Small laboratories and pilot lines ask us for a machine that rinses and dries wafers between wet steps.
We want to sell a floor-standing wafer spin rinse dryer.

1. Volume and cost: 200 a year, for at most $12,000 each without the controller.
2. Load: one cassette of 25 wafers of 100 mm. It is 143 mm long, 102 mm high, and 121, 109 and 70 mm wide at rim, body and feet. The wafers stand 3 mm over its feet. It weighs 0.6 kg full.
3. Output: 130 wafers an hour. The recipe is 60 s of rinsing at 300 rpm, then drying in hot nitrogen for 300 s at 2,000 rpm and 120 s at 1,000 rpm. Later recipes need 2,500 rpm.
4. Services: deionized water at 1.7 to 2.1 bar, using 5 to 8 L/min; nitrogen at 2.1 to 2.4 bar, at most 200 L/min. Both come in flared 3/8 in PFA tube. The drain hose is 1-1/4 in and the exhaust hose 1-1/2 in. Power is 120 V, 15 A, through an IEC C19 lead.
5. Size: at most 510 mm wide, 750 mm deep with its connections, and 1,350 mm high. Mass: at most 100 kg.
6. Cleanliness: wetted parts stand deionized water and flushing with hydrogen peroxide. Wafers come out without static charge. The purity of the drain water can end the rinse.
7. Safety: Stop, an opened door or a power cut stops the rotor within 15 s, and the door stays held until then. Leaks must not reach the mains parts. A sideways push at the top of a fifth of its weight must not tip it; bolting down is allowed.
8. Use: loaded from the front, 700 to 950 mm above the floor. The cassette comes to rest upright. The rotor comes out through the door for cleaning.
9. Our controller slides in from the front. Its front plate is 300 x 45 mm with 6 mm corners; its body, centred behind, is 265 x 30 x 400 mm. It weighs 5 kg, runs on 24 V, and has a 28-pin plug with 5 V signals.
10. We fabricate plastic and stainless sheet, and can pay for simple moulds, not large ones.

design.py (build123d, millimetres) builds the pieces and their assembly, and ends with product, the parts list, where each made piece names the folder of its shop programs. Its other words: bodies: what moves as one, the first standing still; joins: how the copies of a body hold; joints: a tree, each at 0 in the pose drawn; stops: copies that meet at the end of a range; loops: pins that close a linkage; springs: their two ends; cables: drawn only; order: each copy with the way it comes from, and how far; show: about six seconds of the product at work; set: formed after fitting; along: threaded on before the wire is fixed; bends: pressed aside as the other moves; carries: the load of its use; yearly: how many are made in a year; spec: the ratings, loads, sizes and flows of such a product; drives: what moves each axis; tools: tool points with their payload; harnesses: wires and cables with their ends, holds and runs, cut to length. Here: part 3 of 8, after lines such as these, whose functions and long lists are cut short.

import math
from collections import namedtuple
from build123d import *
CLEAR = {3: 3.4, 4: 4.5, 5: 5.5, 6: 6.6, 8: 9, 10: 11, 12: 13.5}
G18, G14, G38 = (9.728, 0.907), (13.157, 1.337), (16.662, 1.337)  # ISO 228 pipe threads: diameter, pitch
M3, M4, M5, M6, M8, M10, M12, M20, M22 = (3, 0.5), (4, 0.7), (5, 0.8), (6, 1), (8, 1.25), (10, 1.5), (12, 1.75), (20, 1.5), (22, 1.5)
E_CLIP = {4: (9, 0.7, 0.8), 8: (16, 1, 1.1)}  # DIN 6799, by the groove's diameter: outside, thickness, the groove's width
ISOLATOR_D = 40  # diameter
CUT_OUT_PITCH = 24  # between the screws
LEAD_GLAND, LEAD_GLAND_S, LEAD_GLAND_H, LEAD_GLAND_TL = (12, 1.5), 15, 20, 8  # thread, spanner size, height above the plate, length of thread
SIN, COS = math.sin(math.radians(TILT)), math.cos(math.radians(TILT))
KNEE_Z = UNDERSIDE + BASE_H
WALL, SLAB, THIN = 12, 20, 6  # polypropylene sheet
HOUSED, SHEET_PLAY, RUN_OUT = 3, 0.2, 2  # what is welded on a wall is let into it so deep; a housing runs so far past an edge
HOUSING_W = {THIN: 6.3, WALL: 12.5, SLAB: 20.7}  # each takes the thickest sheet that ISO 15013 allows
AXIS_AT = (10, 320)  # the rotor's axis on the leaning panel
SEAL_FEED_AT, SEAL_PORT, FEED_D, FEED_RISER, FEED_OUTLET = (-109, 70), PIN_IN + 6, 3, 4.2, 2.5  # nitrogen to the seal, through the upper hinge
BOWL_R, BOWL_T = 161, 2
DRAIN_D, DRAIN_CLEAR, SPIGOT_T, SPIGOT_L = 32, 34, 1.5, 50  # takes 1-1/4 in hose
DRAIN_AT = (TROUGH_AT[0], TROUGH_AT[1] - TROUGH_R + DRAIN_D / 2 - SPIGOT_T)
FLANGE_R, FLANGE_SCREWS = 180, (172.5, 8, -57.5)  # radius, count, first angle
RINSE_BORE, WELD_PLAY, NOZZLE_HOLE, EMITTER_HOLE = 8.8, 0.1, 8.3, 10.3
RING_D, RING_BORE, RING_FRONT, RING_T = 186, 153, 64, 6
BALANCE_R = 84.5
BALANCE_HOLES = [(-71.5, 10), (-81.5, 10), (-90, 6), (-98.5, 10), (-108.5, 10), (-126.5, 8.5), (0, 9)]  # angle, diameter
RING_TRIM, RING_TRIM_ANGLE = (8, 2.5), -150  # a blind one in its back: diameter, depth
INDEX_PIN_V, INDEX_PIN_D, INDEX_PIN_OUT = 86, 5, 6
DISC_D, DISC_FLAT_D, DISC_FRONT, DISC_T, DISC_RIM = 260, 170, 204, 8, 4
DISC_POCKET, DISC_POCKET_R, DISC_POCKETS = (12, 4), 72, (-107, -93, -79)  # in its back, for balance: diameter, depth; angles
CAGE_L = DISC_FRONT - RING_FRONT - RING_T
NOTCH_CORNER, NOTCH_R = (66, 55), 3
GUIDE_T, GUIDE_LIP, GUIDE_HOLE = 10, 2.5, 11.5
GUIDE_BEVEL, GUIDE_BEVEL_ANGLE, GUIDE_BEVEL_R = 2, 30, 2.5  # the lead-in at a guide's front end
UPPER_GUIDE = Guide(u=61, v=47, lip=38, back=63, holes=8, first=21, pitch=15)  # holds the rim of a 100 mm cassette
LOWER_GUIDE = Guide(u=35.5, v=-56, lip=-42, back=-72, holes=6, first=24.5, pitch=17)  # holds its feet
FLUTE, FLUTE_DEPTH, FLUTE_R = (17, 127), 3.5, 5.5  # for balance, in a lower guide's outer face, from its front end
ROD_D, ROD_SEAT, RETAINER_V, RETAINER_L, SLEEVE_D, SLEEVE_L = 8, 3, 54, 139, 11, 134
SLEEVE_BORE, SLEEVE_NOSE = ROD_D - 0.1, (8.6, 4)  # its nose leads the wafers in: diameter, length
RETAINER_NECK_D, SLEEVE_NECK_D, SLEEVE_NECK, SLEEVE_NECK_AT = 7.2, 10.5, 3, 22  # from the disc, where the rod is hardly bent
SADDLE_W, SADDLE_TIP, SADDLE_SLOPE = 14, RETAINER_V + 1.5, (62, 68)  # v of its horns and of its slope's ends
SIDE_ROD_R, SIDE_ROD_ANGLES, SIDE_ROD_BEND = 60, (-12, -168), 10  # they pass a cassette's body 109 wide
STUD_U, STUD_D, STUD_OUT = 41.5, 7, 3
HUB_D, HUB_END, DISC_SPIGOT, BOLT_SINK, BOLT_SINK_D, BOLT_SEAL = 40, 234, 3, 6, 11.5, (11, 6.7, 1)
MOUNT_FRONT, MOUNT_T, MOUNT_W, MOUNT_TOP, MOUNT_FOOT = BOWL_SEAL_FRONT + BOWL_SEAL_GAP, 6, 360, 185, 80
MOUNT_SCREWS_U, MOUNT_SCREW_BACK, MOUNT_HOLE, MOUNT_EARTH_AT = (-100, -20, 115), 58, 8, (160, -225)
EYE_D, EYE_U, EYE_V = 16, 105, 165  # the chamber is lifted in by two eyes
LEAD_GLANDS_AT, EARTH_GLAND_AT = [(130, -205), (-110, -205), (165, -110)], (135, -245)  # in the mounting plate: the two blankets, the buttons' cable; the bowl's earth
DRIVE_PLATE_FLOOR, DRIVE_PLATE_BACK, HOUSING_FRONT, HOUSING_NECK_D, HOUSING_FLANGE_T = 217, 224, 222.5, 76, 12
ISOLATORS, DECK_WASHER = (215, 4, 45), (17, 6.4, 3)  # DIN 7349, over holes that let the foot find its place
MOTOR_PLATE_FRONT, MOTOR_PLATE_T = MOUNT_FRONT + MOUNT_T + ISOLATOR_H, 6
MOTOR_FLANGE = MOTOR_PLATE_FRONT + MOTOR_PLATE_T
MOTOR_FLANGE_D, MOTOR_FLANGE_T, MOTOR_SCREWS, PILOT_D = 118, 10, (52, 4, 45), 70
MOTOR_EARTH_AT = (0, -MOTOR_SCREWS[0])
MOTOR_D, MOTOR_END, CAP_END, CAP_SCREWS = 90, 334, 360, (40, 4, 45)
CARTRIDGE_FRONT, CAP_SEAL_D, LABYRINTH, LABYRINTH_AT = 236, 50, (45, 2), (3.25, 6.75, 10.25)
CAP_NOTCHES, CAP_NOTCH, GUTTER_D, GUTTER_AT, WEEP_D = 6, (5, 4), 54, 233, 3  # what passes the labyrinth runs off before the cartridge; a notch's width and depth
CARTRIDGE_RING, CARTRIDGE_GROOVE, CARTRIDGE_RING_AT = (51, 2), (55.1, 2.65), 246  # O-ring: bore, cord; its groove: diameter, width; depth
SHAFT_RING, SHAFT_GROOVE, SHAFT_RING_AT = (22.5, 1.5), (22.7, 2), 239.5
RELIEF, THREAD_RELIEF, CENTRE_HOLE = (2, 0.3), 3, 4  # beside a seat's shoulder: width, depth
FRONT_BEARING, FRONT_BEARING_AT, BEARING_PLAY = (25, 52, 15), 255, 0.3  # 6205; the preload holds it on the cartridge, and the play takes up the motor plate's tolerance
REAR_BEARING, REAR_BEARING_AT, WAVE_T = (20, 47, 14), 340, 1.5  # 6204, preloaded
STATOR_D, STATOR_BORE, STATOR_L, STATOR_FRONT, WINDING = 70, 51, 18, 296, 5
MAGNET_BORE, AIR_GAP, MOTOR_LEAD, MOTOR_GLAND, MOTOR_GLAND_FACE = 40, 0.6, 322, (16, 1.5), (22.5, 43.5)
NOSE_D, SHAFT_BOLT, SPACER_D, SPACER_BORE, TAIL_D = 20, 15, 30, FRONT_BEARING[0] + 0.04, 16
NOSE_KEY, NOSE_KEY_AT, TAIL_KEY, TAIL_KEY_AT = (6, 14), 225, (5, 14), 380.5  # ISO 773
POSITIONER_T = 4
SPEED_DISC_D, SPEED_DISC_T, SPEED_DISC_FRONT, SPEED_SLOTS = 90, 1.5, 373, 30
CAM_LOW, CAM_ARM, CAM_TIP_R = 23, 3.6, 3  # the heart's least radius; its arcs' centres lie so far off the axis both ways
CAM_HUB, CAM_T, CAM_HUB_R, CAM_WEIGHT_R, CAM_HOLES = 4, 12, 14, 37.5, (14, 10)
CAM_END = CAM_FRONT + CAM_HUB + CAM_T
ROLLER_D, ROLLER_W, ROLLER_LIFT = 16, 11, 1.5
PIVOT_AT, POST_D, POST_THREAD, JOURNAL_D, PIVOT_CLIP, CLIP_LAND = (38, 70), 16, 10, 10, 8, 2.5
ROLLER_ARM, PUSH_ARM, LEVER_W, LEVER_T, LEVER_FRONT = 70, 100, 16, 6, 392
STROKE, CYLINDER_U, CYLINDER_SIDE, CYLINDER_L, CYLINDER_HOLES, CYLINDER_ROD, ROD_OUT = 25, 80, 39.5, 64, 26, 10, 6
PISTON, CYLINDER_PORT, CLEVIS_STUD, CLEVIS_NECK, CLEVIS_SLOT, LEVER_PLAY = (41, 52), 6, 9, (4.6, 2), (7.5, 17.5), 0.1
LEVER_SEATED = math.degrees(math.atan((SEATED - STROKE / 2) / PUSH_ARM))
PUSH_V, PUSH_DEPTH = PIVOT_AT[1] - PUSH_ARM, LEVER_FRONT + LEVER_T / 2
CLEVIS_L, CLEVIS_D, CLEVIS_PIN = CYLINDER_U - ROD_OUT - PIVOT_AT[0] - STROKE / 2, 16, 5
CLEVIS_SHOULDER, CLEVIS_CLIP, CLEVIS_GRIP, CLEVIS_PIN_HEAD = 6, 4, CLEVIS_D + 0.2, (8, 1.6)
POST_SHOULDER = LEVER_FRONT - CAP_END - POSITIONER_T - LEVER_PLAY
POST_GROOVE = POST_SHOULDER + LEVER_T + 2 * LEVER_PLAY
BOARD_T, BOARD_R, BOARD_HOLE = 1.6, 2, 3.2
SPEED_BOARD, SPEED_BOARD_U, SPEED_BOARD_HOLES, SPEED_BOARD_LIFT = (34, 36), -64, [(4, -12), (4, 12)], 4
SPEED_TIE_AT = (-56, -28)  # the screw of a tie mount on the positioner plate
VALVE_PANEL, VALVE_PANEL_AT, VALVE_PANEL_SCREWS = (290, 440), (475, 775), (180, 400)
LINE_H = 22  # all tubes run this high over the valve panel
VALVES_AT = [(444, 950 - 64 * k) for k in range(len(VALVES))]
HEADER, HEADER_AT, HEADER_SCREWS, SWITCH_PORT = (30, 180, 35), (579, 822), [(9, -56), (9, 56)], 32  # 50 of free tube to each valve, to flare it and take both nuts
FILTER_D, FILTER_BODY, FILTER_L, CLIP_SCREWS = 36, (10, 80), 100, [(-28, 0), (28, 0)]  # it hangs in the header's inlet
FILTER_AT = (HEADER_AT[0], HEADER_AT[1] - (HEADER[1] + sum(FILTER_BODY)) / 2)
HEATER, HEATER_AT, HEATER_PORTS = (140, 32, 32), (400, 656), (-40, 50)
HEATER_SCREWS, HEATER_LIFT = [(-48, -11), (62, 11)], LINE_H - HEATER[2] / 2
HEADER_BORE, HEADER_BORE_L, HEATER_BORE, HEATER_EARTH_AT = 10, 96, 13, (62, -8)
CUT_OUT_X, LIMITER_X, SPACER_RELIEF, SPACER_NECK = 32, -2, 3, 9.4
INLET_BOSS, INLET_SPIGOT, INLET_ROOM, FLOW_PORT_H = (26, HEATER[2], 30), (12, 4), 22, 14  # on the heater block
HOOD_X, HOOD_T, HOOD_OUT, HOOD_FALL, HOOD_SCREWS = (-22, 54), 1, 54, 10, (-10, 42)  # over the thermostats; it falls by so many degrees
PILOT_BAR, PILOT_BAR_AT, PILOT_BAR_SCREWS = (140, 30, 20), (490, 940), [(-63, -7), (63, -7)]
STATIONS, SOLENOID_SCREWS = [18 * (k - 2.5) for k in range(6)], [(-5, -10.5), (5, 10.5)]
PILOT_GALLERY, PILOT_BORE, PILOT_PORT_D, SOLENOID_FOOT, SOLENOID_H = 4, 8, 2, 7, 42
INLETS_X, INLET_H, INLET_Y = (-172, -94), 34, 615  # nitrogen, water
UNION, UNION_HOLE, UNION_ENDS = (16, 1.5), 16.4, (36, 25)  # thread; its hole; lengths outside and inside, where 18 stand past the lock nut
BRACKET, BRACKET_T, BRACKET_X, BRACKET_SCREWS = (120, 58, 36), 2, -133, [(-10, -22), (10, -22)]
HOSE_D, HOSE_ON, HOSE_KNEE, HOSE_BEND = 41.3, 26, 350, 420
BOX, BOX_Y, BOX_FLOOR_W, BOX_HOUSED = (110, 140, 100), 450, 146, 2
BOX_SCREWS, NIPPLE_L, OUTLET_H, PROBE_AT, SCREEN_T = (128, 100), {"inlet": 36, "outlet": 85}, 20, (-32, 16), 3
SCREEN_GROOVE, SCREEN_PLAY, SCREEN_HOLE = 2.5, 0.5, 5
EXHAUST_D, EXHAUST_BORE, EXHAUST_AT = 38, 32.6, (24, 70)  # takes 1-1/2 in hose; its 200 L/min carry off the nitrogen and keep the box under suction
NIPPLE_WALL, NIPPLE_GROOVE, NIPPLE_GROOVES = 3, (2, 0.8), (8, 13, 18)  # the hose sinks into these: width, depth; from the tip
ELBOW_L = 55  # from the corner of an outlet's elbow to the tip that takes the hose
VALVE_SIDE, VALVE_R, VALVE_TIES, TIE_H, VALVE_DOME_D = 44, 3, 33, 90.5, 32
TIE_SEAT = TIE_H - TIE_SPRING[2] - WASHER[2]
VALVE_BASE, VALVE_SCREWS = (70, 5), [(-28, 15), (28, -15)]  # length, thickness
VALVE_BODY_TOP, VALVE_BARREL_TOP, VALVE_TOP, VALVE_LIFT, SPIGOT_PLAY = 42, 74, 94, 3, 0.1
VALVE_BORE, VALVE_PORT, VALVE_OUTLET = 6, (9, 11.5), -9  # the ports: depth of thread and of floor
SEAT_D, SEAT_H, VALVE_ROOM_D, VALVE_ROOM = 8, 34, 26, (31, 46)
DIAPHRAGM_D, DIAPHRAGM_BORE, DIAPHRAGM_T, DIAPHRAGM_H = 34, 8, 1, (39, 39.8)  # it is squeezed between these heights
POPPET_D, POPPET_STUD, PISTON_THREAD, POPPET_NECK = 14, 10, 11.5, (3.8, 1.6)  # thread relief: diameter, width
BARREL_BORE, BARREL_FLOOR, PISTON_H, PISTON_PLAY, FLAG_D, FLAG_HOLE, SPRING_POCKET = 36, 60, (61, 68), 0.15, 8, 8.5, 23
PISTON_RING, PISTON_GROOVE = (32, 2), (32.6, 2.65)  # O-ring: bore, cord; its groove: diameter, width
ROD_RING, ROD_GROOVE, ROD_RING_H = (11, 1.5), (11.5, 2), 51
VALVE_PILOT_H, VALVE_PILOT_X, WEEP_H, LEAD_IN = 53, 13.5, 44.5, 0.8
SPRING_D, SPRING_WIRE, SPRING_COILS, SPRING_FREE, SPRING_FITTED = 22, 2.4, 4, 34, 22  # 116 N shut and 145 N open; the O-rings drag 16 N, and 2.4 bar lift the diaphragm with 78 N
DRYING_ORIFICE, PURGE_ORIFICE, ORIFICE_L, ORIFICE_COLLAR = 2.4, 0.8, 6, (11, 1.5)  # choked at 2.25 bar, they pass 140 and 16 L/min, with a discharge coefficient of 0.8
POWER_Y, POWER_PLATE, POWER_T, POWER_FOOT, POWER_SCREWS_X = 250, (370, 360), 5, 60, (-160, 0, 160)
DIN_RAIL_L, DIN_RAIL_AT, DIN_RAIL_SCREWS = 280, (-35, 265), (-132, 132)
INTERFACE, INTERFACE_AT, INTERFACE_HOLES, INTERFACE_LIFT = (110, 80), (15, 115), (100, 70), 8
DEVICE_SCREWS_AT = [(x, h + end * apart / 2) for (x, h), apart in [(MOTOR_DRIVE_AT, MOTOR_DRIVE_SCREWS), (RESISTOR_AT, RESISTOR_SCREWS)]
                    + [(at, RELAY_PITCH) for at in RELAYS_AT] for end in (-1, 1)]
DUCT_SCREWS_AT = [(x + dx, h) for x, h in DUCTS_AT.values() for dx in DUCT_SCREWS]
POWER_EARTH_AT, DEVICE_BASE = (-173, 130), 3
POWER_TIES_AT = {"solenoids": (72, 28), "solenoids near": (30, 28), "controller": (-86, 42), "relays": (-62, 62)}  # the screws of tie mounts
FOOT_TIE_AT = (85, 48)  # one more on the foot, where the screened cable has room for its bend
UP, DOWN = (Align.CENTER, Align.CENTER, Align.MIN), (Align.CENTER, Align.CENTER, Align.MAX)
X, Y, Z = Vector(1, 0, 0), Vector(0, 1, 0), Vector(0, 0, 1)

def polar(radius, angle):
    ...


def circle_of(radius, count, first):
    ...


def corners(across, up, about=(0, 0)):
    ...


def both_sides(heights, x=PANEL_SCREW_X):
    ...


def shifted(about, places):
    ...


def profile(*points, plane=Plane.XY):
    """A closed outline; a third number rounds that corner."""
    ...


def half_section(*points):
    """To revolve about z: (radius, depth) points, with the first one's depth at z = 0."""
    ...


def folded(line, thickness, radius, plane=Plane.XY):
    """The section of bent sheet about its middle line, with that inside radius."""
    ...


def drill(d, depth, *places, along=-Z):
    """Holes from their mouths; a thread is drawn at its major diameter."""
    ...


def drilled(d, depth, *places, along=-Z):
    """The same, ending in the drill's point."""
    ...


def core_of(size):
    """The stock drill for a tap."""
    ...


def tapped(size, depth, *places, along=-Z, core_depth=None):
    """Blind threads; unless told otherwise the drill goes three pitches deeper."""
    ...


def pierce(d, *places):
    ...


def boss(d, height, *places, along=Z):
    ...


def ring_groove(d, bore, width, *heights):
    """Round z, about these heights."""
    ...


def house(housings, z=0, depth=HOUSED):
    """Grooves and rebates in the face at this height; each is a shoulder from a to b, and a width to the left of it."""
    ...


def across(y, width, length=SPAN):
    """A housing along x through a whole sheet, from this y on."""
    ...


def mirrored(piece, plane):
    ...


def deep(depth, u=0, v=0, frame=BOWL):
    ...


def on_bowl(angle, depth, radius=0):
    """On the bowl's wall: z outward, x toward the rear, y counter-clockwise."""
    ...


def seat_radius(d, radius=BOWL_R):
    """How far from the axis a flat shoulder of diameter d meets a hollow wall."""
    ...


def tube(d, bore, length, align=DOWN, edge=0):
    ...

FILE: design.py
# ================================================================ rotor: 316L, welded, electropolished and balanced
def make_rotor_disc():
    spigot = (NOSE_D - WELD_PLAY) / 2  # centres the hub
    with BuildPart() as disc:
        revolve(half_section((0, 0), (DISC_FLAT_D / 2, 0), (DISC_D / 2, DISC_T - DISC_RIM), (DISC_D / 2, DISC_T), (spigot, DISC_T), (spigot, DISC_T + DISC_SPIGOT),
                             (0, DISC_T + DISC_SPIGOT)), Axis.Z)
        CounterBoreHole(CLEAR[6] / 2, BOLT_SINK_D / 2, BOLT_SINK)
        drill(ROD_D + WELD_PLAY, ROD_SEAT, (0, RETAINER_V), *[polar(SIDE_ROD_R, a) for a in SIDE_ROD_ANGLES])
        drill(STUD_D + WELD_PLAY, ROD_SEAT, *both_sides([0], STUD_U))
        drill(*DISC_POCKET, *[(*polar(DISC_POCKET_R, a), -DISC_T) for a in DISC_POCKETS], along=Z)
    return disc.part


def keyway_of(bore, key):
    """ISO 773: a hub's keyway is so wide, and reaches so far from the axis."""
    return key[0] + 0.04, bore / 2 + key[0] / 2 - 0.2


def keyway(bore, key):
    """Through a hub, toward +y."""
    Box(*keyway_of(bore, key), 100, align=(Align.CENTER, Align.MIN, Align.CENTER), mode=Mode.SUBTRACT)


def make_rotor_hub():
    with BuildPart() as hub:
        add(tube(HUB_D, NOSE_D, HUB_END - DISC_FRONT - DISC_T, edge=0.5))
        keyway(NOSE_D, NOSE_KEY)
    return hub.part


def ring_opening(play=0):
    """The ring's bore, with a notch for each upper guide."""
    u, v = NOTCH_CORNER
    with BuildSketch() as opening:
        Circle(RING_BORE / 2 - play)
        with Locations((0, -play)):
            RectangleRounded(2 * u, v, NOTCH_R, align=(Align.CENTER, Align.MIN))
    return opening.sketch


def make_rotor_ring():
    """Its holes and the disc's pockets balance the loaded rotor in two planes."""
    with BuildPart() as ring:
        Cylinder(RING_D / 2, RING_T, align=DOWN)
        extrude(ring_opening(), -RING_T, mode=Mode.SUBTRACT)
        for angle, d in BALANCE_HOLES:
            pierce(d, polar(BALANCE_R, angle))
        pierce(INDEX_PIN_D + WELD_PLAY, (0, INDEX_PIN_V))
        drilled(*RING_TRIM, (*polar(BALANCE_R, RING_TRIM_ANGLE), -RING_T), along=Z)
    return ring.part


def guide(u, v, lip, back, holes, first, pitch):
    """The right one: flat bar, rebated for the cassette and drilled to lighten it. Its front end, at z = 0, is a tenon in the ring."""
    outer, inner, inward = u + GUIDE_LIP, u + GUIDE_LIP - GUIDE_T, math.copysign(1, lip - v)
    with BuildPart() as bar:
        extrude(profile((u, v), (u, lip), (outer, lip), (outer, back), (inner, back), (inner, v)), RING_T + CAGE_L, dir=-Z)
        with BuildSketch():
            Circle(RING_D / 2)
            add(ring_opening(WELD_PLAY), mode=Mode.SUBTRACT)
        extrude(amount=-RING_T, mode=Mode.SUBTRACT)
        with BuildSketch(Plane((u + GUIDE_BEVEL - GUIDE_T, v + inward * (GUIDE_T - GUIDE_BEVEL)), X, -Z)):
            RectangleRounded(2 * GUIDE_T, 2 * GUIDE_T, GUIDE_BEVEL_R)
        extrude(amount=2 * GUIDE_BEVEL, taper=GUIDE_BEVEL_ANGLE, mode=Mode.SUBTRACT)
        drill(GUIDE_HOLE, GUIDE_T, *[(inner, (v + back) / 2, first + pitch * k - RING_T - CAGE_L) for k in range(holes)], along=X)
    return bar.part


def make_upper_right_guide():
    return guide(*UPPER_GUIDE)


def make_upper_left_guide():
    return mirrored(make_upper_right_guide(), Plane.YZ)


def make_lower_right_guide():
    with BuildPart() as bar:
        add(guide(*LOWER_GUIDE))
        with BuildSketch(Plane((LOWER_GUIDE.u + GUIDE_LIP - FLUTE_DEPTH, LOWER_GUIDE.v - GUIDE_LIP, -sum(FLUTE) / 2), X, -Y)):
            RectangleRounded(2 * GUIDE_T, FLUTE[1] - FLUTE[0], FLUTE_R, align=(Align.MIN, Align.CENTER))
        extrude(amount=LOWER_GUIDE.v - LOWER_GUIDE.back, mode=Mode.SUBTRACT)
    return bar.part


def make_lower_left_guide():
    return mirrored(make_lower_right_guide(), Plane.YZ)


def make_side_rod():
    """Stands in the disc, steadies the cassette's wall, and bends out to the ring, with whose face it is milled flush."""
    top = CAGE_L + ROD_D / 2
    with BuildPart() as rod:
        with BuildLine(Plane.XZ):
            FilletPolyline((0, -ROD_SEAT), (0, top), (seat_radius(ROD_D, RING_BORE / 2) - SIDE_ROD_R, top), radius=SIDE_ROD_BEND)
        with BuildSketch(Plane.XY.offset(-ROD_SEAT)):
            Circle(ROD_D / 2)
        sweep()
        split(bisect_by=Plane.XY.offset(CAGE_L + RING_T), keep=Keep.BOTTOM)
    return rod.part


def pin(d, length, edge=0.5):
    """From z = 0 up."""
    with BuildPart() as rod:
        Cylinder(d / 2, length, align=UP)
        chamfer(rod.edges().filter_by(GeomType.CIRCLE), edge)
    return rod.part


def make_retaining_rod():
    """Keeps the wafers in their slots."""
    with BuildPart() as rod:
        add(pin(ROD_D, ROD_SEAT + RETAINER_L))
        ring_groove(SLEEVE_D, RETAINER_NECK_D, SLEEVE_NECK, ROD_SEAT + SLEEVE_NECK_AT)
    return rod.part


def sleeve_blank():
    """Tubing with a tapered nose."""
    (nose_d, nose_l), bore, outer = SLEEVE_NOSE, SLEEVE_BORE / 2, SLEEVE_D / 2
    with BuildPart() as blank:
        revolve(half_section((bore, 0), (nose_d / 2, 0), (outer, nose_l), (outer, SLEEVE_L), (bore, SLEEVE_L)), Axis.Z)
    return blank.part


def make_rod_sleeve():
    """Pushed over the rod's free end once the rotor is welded and polished, and staked hot into its groove."""
    neck = SLEEVE_NECK_AT - RETAINER_L
    with BuildPart() as sleeve:
        add(sleeve_blank())
        with Locations((0, 0, neck)):
            add(tube(SLEEVE_NECK_D, RETAINER_NECK_D, SLEEVE_NECK, Align.CENTER))
        ring_groove(2 * SLEEVE_D, SLEEVE_NECK_D, SLEEVE_NECK, neck)
    return sleeve.part


def make_rod_saddle():
    """Welded in the ring's bore; the sleeved rod leans in it at speed."""
    (foot, crest), root = SADDLE_SLOPE, seat_radius(SADDLE_W, RING_BORE / 2)
    with BuildPart() as saddle:
        extrude(profile((SADDLE_TIP, -RING_T), (root, -RING_T), (root, 0), (crest, 0), (foot, -RING_T / 2, 4), (SADDLE_TIP, -RING_T / 2), plane=Plane.YZ), SADDLE_W / 2, both=True)
        pierce(SLEEVE_D, (0, RETAINER_V))
    return saddle.part


def make_cassette_stud():
    return pin(STUD_D, ROD_SEAT + STUD_OUT, 1)


def make_index_pin():
    """Marks the rotor's top."""
    return pin(INDEX_PIN_D, RING_T + INDEX_PIN_OUT)


# ================================================================ drive
MOUNT_MID = MOUNT_FRONT + MOUNT_T / 2
MOUNT_HEEL = (MOUNT_T / 2 + MOUNT_MID * SIN) / COS - AXIS_AT[1]  # v at which the plate's and the foot's middle lines meet
MOUNT_SCREWS_AT = [(AXIS_AT[0] + u, deep(MOUNT_MID, 0, MOUNT_HEEL).position.Y + MOUNT_SCREW_BACK) for u in MOUNT_SCREWS_U]


def make_mounting_plate():
    """Leans with the bowl; its foot lies on the deck."""
    heel, back = Vector(0, MOUNT_HEEL, -MOUNT_T / 2), Vector(0, SIN, -COS)
    toe, up = heel + back * MOUNT_FOOT, X.cross(back)
    with BuildPart() as plate:
        extrude(folded([(MOUNT_TOP, heel.Z), (heel.Y, heel.Z), (toe.Y, toe.Z)], MOUNT_T, 1.5 * MOUNT_T, Plane.YZ), MOUNT_W / 2, both=True)
        fillet(plate.edges().filter_by(Axis.Z).group_by(Axis.Y)[-1], 20)
        pierce(2 * BOWL_R, (0, 0))
        pierce(DRAIN_CLEAR, DRAIN_AT)
        pierce(CLEAR[5], *circle_of(*FLANGE_SCREWS))
        pierce(CLEAR[8], *circle_of(*ISOLATORS))
        pierce(5, MOUNT_EARTH_AT)
        pierce(LEAD_GLAND[0], *LEAD_GLANDS_AT, EARTH_GLAND_AT)
        pierce(EYE_D, *both_sides([EYE_V], EYE_U))
        drill(MOUNT_HOLE, 2 * MOUNT_T, *[heel + X * u + back * MOUNT_SCREW_BACK - up * MOUNT_T for u in MOUNT_SCREWS_U], along=up)
    return plate.part


def make_motor_plate():
    """Four arms, one on each isolator. They give along the axis, so that the drive rocks at 1500 rpm, between the two drying speeds."""
    radius, _, first = ISOLATORS
    with BuildPart() as plate:
        with BuildSketch() as star:
            for angle in (first, first + 90):
                SlotCenterToCenter(2 * radius, ISOLATOR_D, rotation=angle)
            fillet(star.vertices().sort_by_distance((0, 0, 0))[:4], 80)
        extrude(amount=-MOTOR_PLATE_T)
        pierce(PILOT_D + 0.5, (0, 0))
        pierce(CLEAR[6], *circle_of(*MOTOR_SCREWS))
        pierce(CLEAR[8], *circle_of(*ISOLATORS))
    return plate.part


def make_seal_housing():
    """Welded to the drive plate; holds the cap seal and, against a shoulder, the ferrofluid cartridge, and centres the motor. Its gutter weeps into the drip tray."""
    cap, bore, neck, rim, pilot, back = CAP_SEAL_D / 2, FRONT_BEARING[1] / 2 + 0.02, HOUSING_NECK_D / 2, MOTOR_FLANGE_D / 2, PILOT_D / 2, MOTOR_PLATE_FRONT
    with BuildPart() as housing:
        revolve(half_section((cap, HOUSING_FRONT), (neck - 0.5, HOUSING_FRONT), (neck, HOUSING_FRONT + 0.5), (neck, back - HOUSING_FLANGE_T, 1), (rim, back - HOUSING_FLANGE_T), (rim, back),
                             (pilot + 0.5, back), (pilot, back - 0.5), (pilot, FRONT_BEARING_AT - 0.5), (bore + 1, FRONT_BEARING_AT - 0.5), (bore, FRONT_BEARING_AT - 2.5),
                             (bore, CARTRIDGE_FRONT), (cap, CARTRIDGE_FRONT)), Axis.Z)
        ring_groove(CARTRIDGE_GROOVE[0], CAP_SEAL_D, CARTRIDGE_GROOVE[1], HOUSING_FRONT - CARTRIDGE_RING_AT)
        ring_groove(GUTTER_D, HUB_D, CARTRIDGE_GROOVE[1], HOUSING_FRONT - GUTTER_AT)
        drill(WEEP_D, HOUSING_NECK_D, (0, 0, HOUSING_FRONT - GUTTER_AT), along=-Y)
        pierce(M6[0], *circle_of(*MOTOR_SCREWS))
    return housing.part


def make_cap_seal():
    """A labyrinth round the rotor's hub; however it is turned, a notch in its back drains into the housing's gutter."""
    with BuildPart() as cap:
        add(tube(CAP_SEAL_D - 0.05, HUB_D + 0.6, CARTRIDGE_FRONT - HOUSING_FRONT))
        ring_groove(LABYRINTH[0], HUB_D, LABYRINTH[1], *[-z for z in LABYRINTH_AT])
        with Locations((0, 0, HOUSING_FRONT - CARTRIDGE_FRONT)):
            with PolarLocations(CAP_SEAL_D / 2, CAP_NOTCHES):
                Box(CAP_SEAL_D / 2, *CAP_NOTCH, align=UP, mode=Mode.SUBTRACT)
    return cap.part


def make_motor_housing():
    seat, shoulder, flange_back = FRONT_BEARING[1] / 2, FRONT_BEARING_AT + FRONT_BEARING[2] + BEARING_PLAY, MOTOR_FLANGE + MOTOR_FLANGE_T
    pilot, stator, room = PILOT_D / 2 - 0.02, STATOR_D / 2 + 0.025, STATOR_FRONT - 12
    with BuildPart() as housing:
        revolve(half_section((seat + 0.5, FRONT_BEARING_AT), (pilot - 1, FRONT_BEARING_AT), (pilot, FRONT_BEARING_AT + 1), (pilot, MOTOR_FLANGE),
                             (MOTOR_FLANGE_D / 2, MOTOR_FLANGE), (MOTOR_FLANGE_D / 2, flange_back), (MOTOR_D / 2, flange_back, 1), (MOTOR_D / 2, MOTOR_END),
                             (stator + 0.5, MOTOR_END), (stator, MOTOR_END - 1), (stator, STATOR_FRONT), (stator - 1, STATOR_FRONT), (stator - 1, room),
                             (seat - 3, room), (seat - 3, shoulder), (seat, shoulder), (seat, FRONT_BEARING_AT + 1)), Axis.Z)
        pierce(CLEAR[6], *circle_of(*MOTOR_SCREWS))
        pierce(M5[0], MOTOR_EARTH_AT)
        tapped(M5, 12, *[(*p, FRONT_BEARING_AT - MOTOR_END) for p in circle_of(*CAP_SCREWS)], along=Z)
        drill(MOTOR_GLAND[0], MOTOR_D, (0, 0, FRONT_BEARING_AT - MOTOR_LEAD), along=X)
        drill(MOTOR_GLAND_FACE[0], MOTOR_D, (MOTOR_GLAND_FACE[1], 0, FRONT_BEARING_AT - MOTOR_LEAD), along=X)
    return housing.part


def make_motor_end_cap():
    seat, spigot, floor = REAR_BEARING[1] / 2, STATOR_D / 2, REAR_BEARING_AT + REAR_BEARING[2] + WAVE_T
    with BuildPart() as cap:
        revolve(half_section((spigot, MOTOR_END), (MOTOR_D / 2, MOTOR_END), (MOTOR_D / 2, CAP_END), (14, CAP_END), (14, floor), (seat, floor),
                             (seat, MOTOR_END - 3), (seat + 0.5, MOTOR_END - 4), (spigot - 0.5, MOTOR_END - 4), (spigot, MOTOR_END - 3)), Axis.Z)
        pierce(CLEAR[5], *circle_of(*CAP_SCREWS))
    return cap.part


SHAFT_FRONT, SHAFT_THREAD, MAGNETS_AT = DISC_FRONT + DISC_T + DISC_SPIGOT + 1, (CAM_END - 1, CAM_END + 18), STATOR_FRONT - 2
SHAFT_STEPS = {  # diameter, and the depth at which it ends; the bearings' seats are k6
    "nose": (NOSE_D - 0.03, HUB_END + 0.5), "front seat": (FRONT_BEARING[0] + 0.012, FRONT_BEARING_AT + FRONT_BEARING[2]), "front shoulder": (31, MAGNETS_AT - 6),
    "collar": (MAGNET_BORE + 4, MAGNETS_AT), "magnet seat": (MAGNET_BORE - 0.04, MAGNETS_AT + STATOR_L + 5), "rear shoulder": (26, REAR_BEARING_AT),
    "rear seat": (REAR_BEARING[0] + 0.012, REAR_BEARING_AT + REAR_BEARING[2] - 0.5), "tail": (TAIL_D - 0.03, SHAFT_THREAD[0]), "thread": (M12[0], SHAFT_THREAD[1])}
SHAFT_GROOVES = {  # diameter, width, and the depth of its middle
    "O-ring": (*SHAFT_GROOVE, SHAFT_RING_AT), "front seat": (FRONT_BEARING[0] - 2 * RELIEF[1], RELIEF[0], FRONT_BEARING_AT + FRONT_BEARING[2] - RELIEF[0] / 2),
    "rear seat": (REAR_BEARING[0] - 2 * RELIEF[1], RELIEF[0], REAR_BEARING_AT + RELIEF[0] / 2), "thread": (9.6, THREAD_RELIEF, SHAFT_THREAD[0] + THREAD_RELIEF / 2)}


def shaft_blank(steps):
    """Each step's outer corner is chamfered."""
    starts = [SHAFT_FRONT] + [end for _, end in steps]
    with BuildPart() as blank:
        revolve(half_section((0, SHAFT_FRONT), *[(d / 2, at) for (d, end), start in zip(steps, starts) for at in (start, end)], (0, starts[-1])), Axis.Z)
        tail, *rims = [face.outer_wire().edge() for face in blank.faces().filter_by(Plane.XY).sort_by(Axis.Z)]
        chamfer(rims, 0.6)
        chamfer(tail, 1.2)
    return blank.part


def make_shaft():
    """Nose for the rotor, seats for both bearings and the magnet ring, and a tail for disc and cam."""
    with BuildPart() as shaft:
        add(shaft_blank(SHAFT_STEPS.values()))
        for d, width, at in SHAFT_GROOVES.values():
            ring_groove(MAGNET_BORE, d, width, SHAFT_FRONT - at)
        tapped(M6, SHAFT_BOLT, (0, 0))
        with Locations((0, 0, SHAFT_FRONT - SHAFT_THREAD[1])):
            Cone(CENTRE_HOLE / 2, 0, CENTRE_HOLE / 2, align=UP, mode=Mode.SUBTRACT)
        for d, (width, length), at in ((NOSE_D, NOSE_KEY, NOSE_KEY_AT), (TAIL_D, TAIL_KEY, TAIL_KEY_AT)):
            with BuildSketch(Pos(0, 0, SHAFT_FRONT) * key_seat(d, width, at)):
                SlotOverall(length, width)
            extrude(amount=width, mode=Mode.SUBTRACT)
    return shaft.part


def key_seat(d, width, depth):
    return on_bowl(90, depth, d / 2 - width / 2 - 0.5)


def make_shaft_spacer():
    """Runs in the ferrofluid; the rotor's bolt clamps it against the front bearing."""
    return tube(SPACER_D, SPACER_BORE, FRONT_BEARING_AT - HUB_END, edge=0.5)


def make_tail_spacer():
    return tube(26, TAIL_D, SPEED_DISC_FRONT - REAR_BEARING_AT - REAR_BEARING[2], edge=0.5)


def make_speed_disc():
    with BuildPart() as disc:
        add(tube(SPEED_DISC_D, TAIL_D + 0.1, SPEED_DISC_T))
        with PolarLocations(SPEED_DISC_D / 2, SPEED_SLOTS):
            Box(12, 4, 4 * SPEED_DISC_T, mode=Mode.SUBTRACT)
        keyway(TAIL_D, TAIL_KEY)
    return disc.part


# ================================================================ rotor stop positioner
def make_cam():
    """A heart with a notch at its low point, where the roller drops in when the rotor is upright; from anywhere it turns with 0.46 to 0.66 N m, and it holds with 1.8."""
    near = math.hypot(CAM_LOW + CAM_ARM, CAM_ARM)
    far = near + 2 * CAM_ARM
    flank, tip = (-CAM_ARM, CAM_ARM + near), (-CAM_ARM - math.sqrt(far**2 - CAM_ARM**2), 0)
    notch = Vector(PIVOT_AT) + Vector(polar(ROLLER_ARM, -90 - LEVER_SEATED))
    with BuildPart() as cam:
        with BuildSketch() as hub:
            Circle(CAM_WEIGHT_R)
            split(bisect_by=Plane.YZ)  # this half disc and the three holes balance it
            Circle(CAM_HUB_R)
            fillet(hub.vertices().filter_by_position(Axis.X, -1, 1).sort_by_distance((0, 0, 0))[:2], 8)
        extrude(amount=-CAM_HUB)
        with BuildSketch(Plane.XY.offset(-CAM_HUB)) as heart:
            with BuildLine():
                RadiusArc((CAM_LOW, 0), flank, -near)
                RadiusArc(flank, tip, -far)
                mirror(about=Plane.XZ)
            make_face()
            fillet(heart.vertices().sort_by(Axis.X)[0], CAM_TIP_R)
        extrude(amount=CAM_T, dir=-Z)
        drill(ROLLER_D + 1, CAM_T, notch + X * 0.5 - Z * CAM_HUB)
        pierce(TAIL_D, (0, 0))
        pierce(CAM_HOLES[0], (-25, 0))
        pierce(CAM_HOLES[1], (-16, 16), (-16, -16))
        keyway(TAIL_D, TAIL_KEY)
    return cam.part


def make_positioner_plate():
    """On the motor's end; its flange takes the cylinder."""
    half, side = POSITIONER_T / 2, CYLINDER_SIDE / 2 + 2
    left, bend, rim, push = SPEED_BOARD_U - 10, CYLINDER_U - 20, MOTOR_D / 2, CAP_END - PUSH_DEPTH
    with BuildPart() as plate:
        extrude(profile((left, PUSH_V - side, 20), (bend, PUSH_V - side), (bend, PIVOT_AT[1] + 14, 14), (PIVOT_AT[0] - 20, PIVOT_AT[1] + 14, 14),
                        (0, rim, 14), (left, rim, 20)), POSITIONER_T, dir=-Z)
        extrude(folded([(bend, -half), (CYLINDER_U - half, -half), (CYLINDER_U - half, push - side)], POSITIONER_T, 5, Plane.XZ.offset(-PUSH_V)), side, both=True)
        pierce(30, (0, 0))
        pierce(CLEAR[5], PIVOT_AT, *circle_of(*CAP_SCREWS))
        pierce(CLEAR[3], *[(SPEED_BOARD_U + u, v) for u, v in SPEED_BOARD_HOLES])
        pierce(M4[0], SPEED_TIE_AT)
        drill(CYLINDER_ROD + 4, POSITIONER_T, (CYLINDER_U, PUSH_V, push), along=-X)
        drill(CLEAR[5], POSITIONER_T, *[(CYLINDER_U, *p) for p in corners(CYLINDER_HOLES, CYLINDER_HOLES, (PUSH_V, push))], along=-X)
    return plate.part


def clipped(d, grip, groove):
    """A journal down from z = 0, with a groove for an E-clip beyond this grip."""
    width = E_CLIP[groove][2]
    with Locations((0, 0, -grip - width - CLIP_LAND)):
        add(pin(d - 0.05, grip + width + CLIP_LAND))
    ring_groove(2 * d, groove, width, -grip - width / 2)


def make_pivot_post():
    with BuildPart() as post:
        clipped(JOURNAL_D, POST_GROOVE, PIVOT_CLIP)
        Cylinder(POST_D / 2, POST_SHOULDER, align=DOWN)
        tapped(M5, POST_THREAD, (0, 0))
    return post.part


def make_positioner_lever():
    """Along x from its pivot."""
    with BuildPart() as lever:
        with BuildSketch():
            with Locations((PUSH_ARM / 2, 0)):
                SlotCenterToCenter(PUSH_ARM, LEVER_W)
            with Locations((PUSH_ARM + 0.4, 0)):
                SlotCenterToCenter(2, CLEVIS_PIN + 0.1, mode=Mode.SUBTRACT)
        extrude(amount=-LEVER_T)
        pierce(JOURNAL_D, (0, 0))
        chamfer(lever.edges(Select.LAST).filter_by(GeomType.CIRCLE).sort_by(Axis.Z)[-1], 0.5)
        pierce(6, (ROLLER_ARM, 0))
    return lever.part


def make_clevis():
    """Its M6 stud goes into the cylinder's rod, which ends at z = 0, and sets the roller's lift; the pin lies along x."""
    length = CLEVIS_L + 7
    with BuildPart() as clevis:
        with Locations((0, 0, -CLEVIS_STUD)):
            add(pin(M6[0], 2 * CLEVIS_STUD, 0.7))
        ring_groove(CLEVIS_D, *CLEVIS_NECK, CLEVIS_SHOULDER - CLEVIS_NECK[1] / 2)
        with Locations((0, 0, CLEVIS_SHOULDER)):
            add(pin(CLEVIS_D, length - CLEVIS_SHOULDER, 1))
        with Locations((0, 0, length)):
            Box(CLEVIS_SLOT[0], CLEVIS_D, CLEVIS_SLOT[1], align=DOWN, mode=Mode.SUBTRACT)
        drill(CLEVIS_PIN, CLEVIS_D, (-CLEVIS_D / 2, 0, CLEVIS_L), along=X)
    return clevis.part


def make_clevis_pin():
    with BuildPart() as headed:
        clipped(CLEVIS_PIN, CLEVIS_GRIP, CLEVIS_CLIP)
        add(pin(*CLEVIS_PIN_HEAD, 0.3))
    return headed.part


def bare_board(size, holes):
    with BuildPart() as board:
        with BuildSketch():
            RectangleRounded(*size, BOARD_R)
        extrude(amount=BOARD_T)
        pierce(BOARD_HOLE, *holes)
    return board.part


def make_speed_board():
    return bare_board(SPEED_BOARD, SPEED_BOARD_HOLES)


# ================================================================ water and nitrogen
def make_valve_panel():
    with BuildPart() as panel:
        Box(*VALVE_PANEL, WALL, align=DOWN)
        fillet(panel.edges().filter_by(Axis.Z), 8)
        pierce(CLEAR[5], *corners(*VALVE_PANEL_SCREWS))
        with Locations(-Vector(VALVE_PANEL_AT)):
            pierce(4, *[p for at in VALVES_AT for p in shifted(at, VALVE_SCREWS)], *shifted(HEADER_AT, HEADER_SCREWS), *shifted(FILTER_AT, CLIP_SCREWS))
            pierce(M12[0], *shifted(HEATER_AT, HEATER_SCREWS))
    return panel.part


def make_nitrogen_header():
    """The filter below, three outlets toward the valves, the supply's pressure switch on its face, pilot gas above; ports to ISO 228."""
    width, length, height = HEADER
    with BuildPart() as bar:
        Box(*HEADER, align=UP)
        drilled(HEADER_BORE, HEADER_BORE_L, (0, -length / 2, LINE_H), along=Y)
        tapped(G14, 9.5, (0, -length / 2, LINE_H), along=Y)
        tapped(G18, 8, (0, length / 2, LINE_H), along=-Y, core_depth=length - HEADER_BORE_L + 1)
        tapped(G14, 9.5, *[(-width / 2, z - HEADER_AT[1], LINE_H) for _, z in VALVES_AT[1:]], along=X)
        tapped(G18, 9.5, (0, SWITCH_PORT, height))
        pierce(CLEAR[4], *HEADER_SCREWS)
    return bar.part

def make_heater_block():
    """Nitrogen runs along the cartridge, which screws in at -x; ports to ISO 228."""
    length, width, height = HEATER
    with BuildPart() as block:
        Box(*HEATER)
        drilled(HEATER_BORE, length - 12, (-length / 2, 0, 0), along=X)
        tapped(G38, 10.5, (-length / 2, 0, 0), along=X)
        drilled(INLET_SPIGOT[0], 14, (HEATER_PORTS[0], width / 2, 0), along=-Y)
        tapped(G14, 9.2, (HEATER_PORTS[1], -width / 2, 0), along=Y, core_depth=14)
        tapped(M3, 5, *[(x, width / 2, 0) for x in HOOD_SCREWS], along=-Y)
        pierce(CLEAR[4], *HEATER_SCREWS)
        tapped(M3, 5.5, *[(x + side * CUT_OUT_PITCH / 2, 0, height / 2) for x in (CUT_OUT_X, LIMITER_X) for side in (-1, 1)])
        tapped(M5, 8, (*HEATER_EARTH_AT, height / 2))
    return block.part


def make_heater_inlet():
    """Welded on the heater block, which earths it. The pressure switch lies between the drying valve and the orifice in its spigot, and so closes only while gas flows."""
    _, width, height = INLET_BOSS
    with BuildPart() as inlet:
        Box(*INLET_BOSS, align=UP)
        boss(INLET_SPIGOT[0] - WELD_PLAY, INLET_SPIGOT[1], (0, 0), along=-Z)
        tapped(G14, 9.2, (0, 0, height), core_depth=INLET_ROOM)
        tapped(G18, 9.5, (0, -width / 2, FLOW_PORT_H), along=Y)
        Hole(DRYING_ORIFICE / 2)
    return inlet.part


def make_heater_hood():
    """Lies on the heater block, and sheds what drips from the water valve clear of the thermostats' terminals."""
    half, eave = HOOD_T / 2, HEATER[2] / 2 + 2 * HOOD_T
    out, fall = polar(HOOD_OUT, HOOD_FALL)
    with BuildPart() as hood:
        extrude(folded([(half, -HEATER[2] / 2), (half, eave), (half - fall, eave + out)], HOOD_T, HOOD_T, Plane.YZ.offset(HOOD_X[0])), HOOD_X[1] - HOOD_X[0], dir=X)
        drill(CLEAR[3], HOOD_T, *[(x, 0) for x in HOOD_SCREWS], along=Y)
    return hood.part


def make_heater_spacer():
    """Screwed into the valve panel; it keeps both the hot block and its screw off the polypropylene."""
    with BuildPart() as spacer:
        Cylinder(8, HEATER_LIFT, align=DOWN)
        Cylinder(SPACER_NECK / 2, HEATER_LIFT + SPACER_RELIEF, align=DOWN)
        boss(M12[0], WALL - SPACER_RELIEF, (0, 0, -HEATER_LIFT - WALL))
        chamfer(spacer.edges().sort_by(Axis.Z)[0], 1)
        pierce(M4[0], (0, 0))
    return spacer.part


def make_pilot_manifold():
    """One gallery, drilled from both ends, feeds six solenoids and the ioniser's purge; each solenoid's outlet is an M5 port in the lower face."""
    length, width, height = PILOT_BAR
    inlet, outlet = [(end * length / 2, PILOT_GALLERY, height / 2) for end in (-1, 1)]
    with BuildPart() as bar:
        Box(*PILOT_BAR, align=UP)
        tapped(G18, 8, inlet, along=X, core_depth=length / 2 + 1)
        tapped(G18, 8, outlet, along=-X)
        drilled(PILOT_BORE, length / 2, outlet, along=-X)
        drilled(PILOT_PORT_D, height / 2, *[(x, side * PILOT_GALLERY, height) for x in STATIONS for side in (-1, 1)])
        tapped(M5, 6, *[(x, -width / 2, height / 2) for x in STATIONS], along=Y, core_depth=width / 2 - PILOT_GALLERY + 0.5)
        tapped(M3, 6, *[(x + dx, y, height) for x in STATIONS for dx, y in SOLENOID_SCREWS])
        pierce(CLEAR[4], *PILOT_BAR_SCREWS)
    return bar.part


def make_inlet_bracket():
    """Stands on the deck with its rear face at y = 0."""
    width, height, foot = BRACKET
    half = BRACKET_T / 2
    with BuildPart() as bracket:
        extrude(folded([(-half, height), (-half, half), (-foot, half)], BRACKET_T, BRACKET_T, Plane.YZ), width / 2, both=True)
        drill(UNION_HOLE, BRACKET_T, *[(x - BRACKET_X, 0, INLET_H) for x in INLETS_X], along=-Y)
        pierce(CLEAR[5], *BRACKET_SCREWS)
    return bracket.part


# ================================================================ valves: a spring shuts them, pilot gas under the piston opens them
TIES_AT = corners(VALVE_TIES, VALVE_TIES)


def valve_block(low, high):
    """One of the three that the tie screws hold together."""
    with BuildPart() as block:
        with BuildSketch(Plane.XY.offset(low)):
            RectangleRounded(VALVE_SIDE, VALVE_SIDE, VALVE_R)
        extrude(amount=high - low)
        drill(CLEAR[4], high - low, *[(*at, high) for at in TIES_AT])
    return block.part


def led_in(d, depth, height):
    """A bore down from this height, with a chamfer for an O-ring."""
    with Locations((0, 0, height)):
        CounterSinkHole(d / 2, d / 2 + LEAD_IN, depth, counter_sink_angle=90)


def make_valve_base():
    with BuildPart() as base:
        with BuildSketch():
            RectangleRounded(VALVE_BASE[0], VALVE_SIDE, VALVE_R)
        extrude(amount=VALVE_BASE[1])
        pierce(M4[0], *TIES_AT)
        pierce(CLEAR[4], *VALVE_SCREWS)
    return base.part


def make_valve_body():
    """It flows from +x up through the seat, and down again to -x; ports to ISO 228."""
    half, floor = VALVE_SIDE / 2, VALVE_ROOM[0]
    with BuildPart() as body:
        add(valve_block(VALVE_BASE[1], VALVE_BODY_TOP))
        drill(DIAPHRAGM_D, VALVE_TOP, (0, 0, DIAPHRAGM_H[0]), along=Z)
        drill(VALVE_ROOM_D, VALVE_TOP, (0, 0, floor), along=Z)
        boss(SEAT_D, SEAT_H - floor, (0, 0, floor))
        drilled(VALVE_BORE, SEAT_H - LINE_H + 2, (0, 0, SEAT_H), (VALVE_OUTLET, 0, SEAT_H))
        drilled(VALVE_BORE, half - 0.5, (half, 0, LINE_H), along=-X)
        for side in (-1, 1):
            for d, depth in zip((G14[0], core_of(G14)), VALVE_PORT):
                drill(d, depth, (side * half, 0, LINE_H), along=-X * side)
    return body.part


def orifice(d):
    """Pressed into a valve's inlet, where the gas holds its collar on the port's floor and the fitting shuts it in."""
    collar_d, collar_t = ORIFICE_COLLAR
    with BuildPart() as jet:
        Cylinder(VALVE_BORE / 2 + 0.05, ORIFICE_L, align=DOWN)
        chamfer(jet.edges().sort_by(Axis.Z)[0], 0.4)
        Cylinder(collar_d / 2, collar_t, align=UP)
        drilled(FEED_D, ORIFICE_L - 1, (0, 0, -ORIFICE_L), along=Z)
        Hole(d / 2)
    return jet.part


def make_manifold_orifice():
    """The manifold is blown out with the drying flow."""
    return orifice(DRYING_ORIFICE)


def make_purge_orifice():
    return orifice(PURGE_ORIFICE)


def make_valve_diaphragm():
    """Keeps the water off the piston; as cut, before it is squeezed at rim and eye."""
    return tube(DIAPHRAGM_D - 0.6, DIAPHRAGM_BORE, DIAPHRAGM_T, Align.CENTER)


def make_valve_stem():
    """The poppet; its stud goes through the diaphragm into the piston, as far as the collar lets it."""
    low, high = DIAPHRAGM_H
    with BuildPart() as stem:
        boss(M5[0], POPPET_STUD, (0, 0, high))
        chamfer(stem.edges().sort_by(Axis.Z)[-1], 0.6)
        ring_groove(POPPET_D, *POPPET_NECK, high + POPPET_NECK[1] / 2)
        boss(DIAPHRAGM_BORE, high - low, (0, 0, low))
        with Locations((0, 0, SEAT_H)):
            add(pin(POPPET_D, low - SEAT_H))
    return stem.part


def make_valve_piston():
    """Its pin stands out of the cap while the valve is open."""
    rod, rim, pilot, foot, (low, high) = (POPPET_D - PISTON_PLAY) / 2, (BARREL_BORE - PISTON_PLAY) / 2, SPRING_D / 2 - SPRING_WIRE - 0.3, DIAPHRAGM_H[1], PISTON_H
    with BuildPart() as piston:
        revolve(profile((0, foot), (rod - 0.5, foot), (rod, foot + 0.5), (rod, low), (rim - 0.5, low), (rim, low + 0.5), (rim, high), (pilot, high), (pilot, high + 3),
                        (FLAG_D / 2, high + 3), (FLAG_D / 2, VALVE_TOP - 1), (FLAG_D / 2 - 1, VALVE_TOP), (0, VALVE_TOP), plane=Plane.XZ), Axis.Z)
        ring_groove(VALVE_SIDE, *PISTON_GROOVE, sum(PISTON_H) / 2)
        ring_groove(VALVE_SIDE, *ROD_GROOVE, ROD_RING_H)
        tapped(M5, PISTON_THREAD, (0, 0, foot), along=Z)
    return piston.part


def make_valve_barrel():
    """Its spigot clamps the diaphragm's rim. Pilot gas enters at +x; the room over the diaphragm breathes at -x, where a leak would show."""
    half, foot = VALVE_SIDE / 2, (0, 0, DIAPHRAGM_H[1])
    with BuildPart() as barrel:
        add(valve_block(VALVE_BODY_TOP, VALVE_BARREL_TOP))
        boss(DIAPHRAGM_D - SPIGOT_PLAY, VALVE_BODY_TOP - DIAPHRAGM_H[1], foot)
        drill(VALVE_ROOM_D, VALVE_ROOM[1] - DIAPHRAGM_H[1], foot, along=Z)
        led_in(BARREL_BORE, VALVE_BARREL_TOP - BARREL_FLOOR, VALVE_BARREL_TOP)
        led_in(POPPET_D, BARREL_FLOOR - VALVE_ROOM[1], BARREL_FLOOR)
        tapped(G18, 7.5, (half, 0, VALVE_PILOT_H), along=-X)
        drilled(PILOT_PORT_D, BARREL_FLOOR - VALVE_PILOT_H - 3, (VALVE_PILOT_X, 0, BARREL_FLOOR))
        drill(PILOT_PORT_D, half, (-half, 0, WEEP_H), along=X)
    return barrel.part


def make_valve_cap():
    """Holds the spring under its dome; its spigot stops the piston."""
    stop = PISTON_H[1] + VALVE_LIFT
    with BuildPart() as cap:
        add(valve_block(VALVE_BARREL_TOP, TIE_SEAT))
        boss(VALVE_DOME_D, VALVE_TOP - TIE_SEAT, (0, 0, TIE_SEAT))
        boss(BARREL_BORE - SPIGOT_PLAY, VALVE_BARREL_TOP - stop, (0, 0, stop))
        drill(SPRING_POCKET, SPRING_FITTED, (0, 0, PISTON_H[1]), along=Z)
        pierce(FLAG_HOLE, (0, 0, VALVE_TOP))
    return cap.part


def make_valve_spring():
    return tube(SPRING_D, SPRING_D - 2 * SPRING_WIRE, SPRING_FITTED, UP)


# ================================================================ drain box: welded polypropylene
HOSE_CORNER = deep(HOSE_KNEE, *DRAIN_AT).position
BOX_AT = (HOSE_CORNER.X, BOX_Y + BOX[1] / 2)
BOX_INLET_H = HOSE_CORNER.Z - KNEE_Z - THIN
BOX_IN = (BOX[0] / 2 - THIN, BOX[1] / 2 - THIN)  # its inner faces, from its middle
BOX_FLOOR_HOUSINGS = [*[((s * BOX_IN[0], s * BOX[1] / 2), (s * BOX_IN[0], -s * BOX[1] / 2), HOUSING_W[THIN]) for s in (-1, 1)],
                      *[across(y, THIN + RUN_OUT, BOX_FLOOR_W) for y in (BOX_IN[1], -BOX[1] / 2 - RUN_OUT)]]
BOX_END_HOUSINGS = [(*[(s * BOX_IN[0], h) for h in (BOX[2] + RUN_OUT, -BOX_HOUSED - RUN_OUT)[::s]], THIN + RUN_OUT) for s in (-1, 1)]


def make_box_floor():
    with BuildPart() as floor:
        Box(BOX_FLOOR_W, BOX[1], THIN, align=DOWN)
        house(BOX_FLOOR_HOUSINGS, depth=BOX_HOUSED)
        pierce(CLEAR[5], *corners(*BOX_SCREWS))
    return floor.part


def make_box_side():
    """The screen slides in its groove."""
    with BuildPart() as side:
        with Locations((0, -BOX_HOUSED)):
            Box(2 * (BOX_IN[1] + BOX_HOUSED), BOX[2] + BOX_HOUSED, THIN, align=(Align.CENTER, Align.MIN, Align.MAX))
        Box(SCREEN_T + SCREEN_PLAY, 3 * BOX[2], SCREEN_GROOVE, align=DOWN, mode=Mode.SUBTRACT)
    return side.part


def box_end(*holes):
    with BuildPart() as end:
        with Locations((0, -BOX_HOUSED)):
            Box(BOX[0], BOX[2] + BOX_HOUSED, THIN, align=(Align.CENTER, Align.MIN, Align.MAX))
        house(BOX_END_HOUSINGS, -THIN, BOX_HOUSED)
        for d, at in holes:
            pierce(d, at)
    return end.part


def make_box_front():
    return box_end((DRAIN_D, (0, BOX_INLET_H)), (G38[0], PROBE_AT))


def make_box_rear():
    return box_end((DRAIN_D, (0, OUTLET_H)), (EXHAUST_D, EXHAUST_AT))


def nipple(length, d=DRAIN_D, inside=DRAIN_D - 2 * NIPPLE_WALL):
    """For a hose; its tip is at z = 0."""
    outer, bore = d / 2, inside / 2
    with BuildPart() as pipe:
        revolve(half_section((bore, 0), (outer - 1, 0), (outer, 3), (outer, length), (bore, length)), Axis.Z)
        with Locations(*[(0, 0, -z) for z in NIPPLE_GROOVES]):
            add(tube(2 * d, d - 2 * NIPPLE_GROOVE[1], NIPPLE_GROOVE[0], UP), mode=Mode.SUBTRACT)
    return pipe.part


def make_inlet_nipple():
    return nipple(NIPPLE_L["inlet"])


def elbow(d=DRAIN_D, inside=DRAIN_D - 2 * NIPPLE_WALL):
    """Two turned pipes, mitred and butt-welded at the origin; one comes out of the box along z, and the hose goes on the other, along y."""
    mitre, hose_end = Plane(Vector(), z_dir=Y + Z), nipple(ELBOW_L + d, d, inside)
    with BuildPart() as stub:
        with Locations((0, 0, d)):
            add(tube(d, inside, NIPPLE_L["outlet"] + d))
        split(bisect_by=mitre, keep=Keep.BOTTOM)
    with BuildPart() as bend:
        with Locations(Pos(0, ELBOW_L) * Rot(-90, 0, 0)):
            add(hose_end)
        split(bisect_by=mitre)
        add(stub.part)
    return bend.part


def make_outlet_nipple():
    return elbow()


def make_exhaust_nipple():
    return elbow(EXHAUST_D, EXHAUST_BORE)


def make_box_lid():
    with BuildPart() as lid:
        Box(*BOX[:2], THIN, align=UP)
        Box(BOX[0] - 2 * THIN - 0.6, BOX[1] - 2 * THIN - 0.6, THIN, align=DOWN)
    return lid.part


def make_debris_screen():
    with BuildPart() as screen:
        Box(BOX[0] - 2 * (THIN - SCREEN_GROOVE) - 0.6, BOX[2] - THIN - 0.5, SCREEN_T, align=(Align.CENTER, Align.MIN, Align.CENTER))
        with Locations((0, 38)):
            with GridLocations(9, 9, 10, 8):
                Hole(SCREEN_HOLE / 2)
        with BuildSketch():  # to lift it by, and an overflow if it clogs
            with Locations((0, BOX[2] - 18)):
                SlotOverall(40, 10)
        extrude(amount=SCREEN_T, both=True, mode=Mode.SUBTRACT)
    return screen.part


# ================================================================ electrics
def make_power_plate():
    """Upright, with its foot toward the front; it also cools the relays and the brake resistor."""
    half = POWER_T / 2
    with BuildPart() as plate:
        extrude(folded([(POWER_PLATE[1], -half), (half, -half), (half, POWER_FOOT)], POWER_T, 8, Plane.YZ), POWER_PLATE[0] / 2, both=True)
        drill(CLEAR[6], POWER_T, *[(x, 0, POWER_FOOT / 2) for x in POWER_SCREWS_X], along=Y)
        pierce(4, *shifted(DIN_RAIL_AT, [(x, 0) for x in DIN_RAIL_SCREWS]), *DEVICE_SCREWS_AT, *DUCT_SCREWS_AT, *POWER_TIES_AT.values())
        drill(M4[0], POWER_T, (FOOT_TIE_AT[0], 0, FOOT_TIE_AT[1]), along=Y)
        pierce(3, *corners(*INTERFACE_HOLES, INTERFACE_AT))
        pierce(5, POWER_EARTH_AT)
    return plate.part


def make_interface_board():
    return bare_board(INTERFACE, corners(*INTERFACE_HOLES))
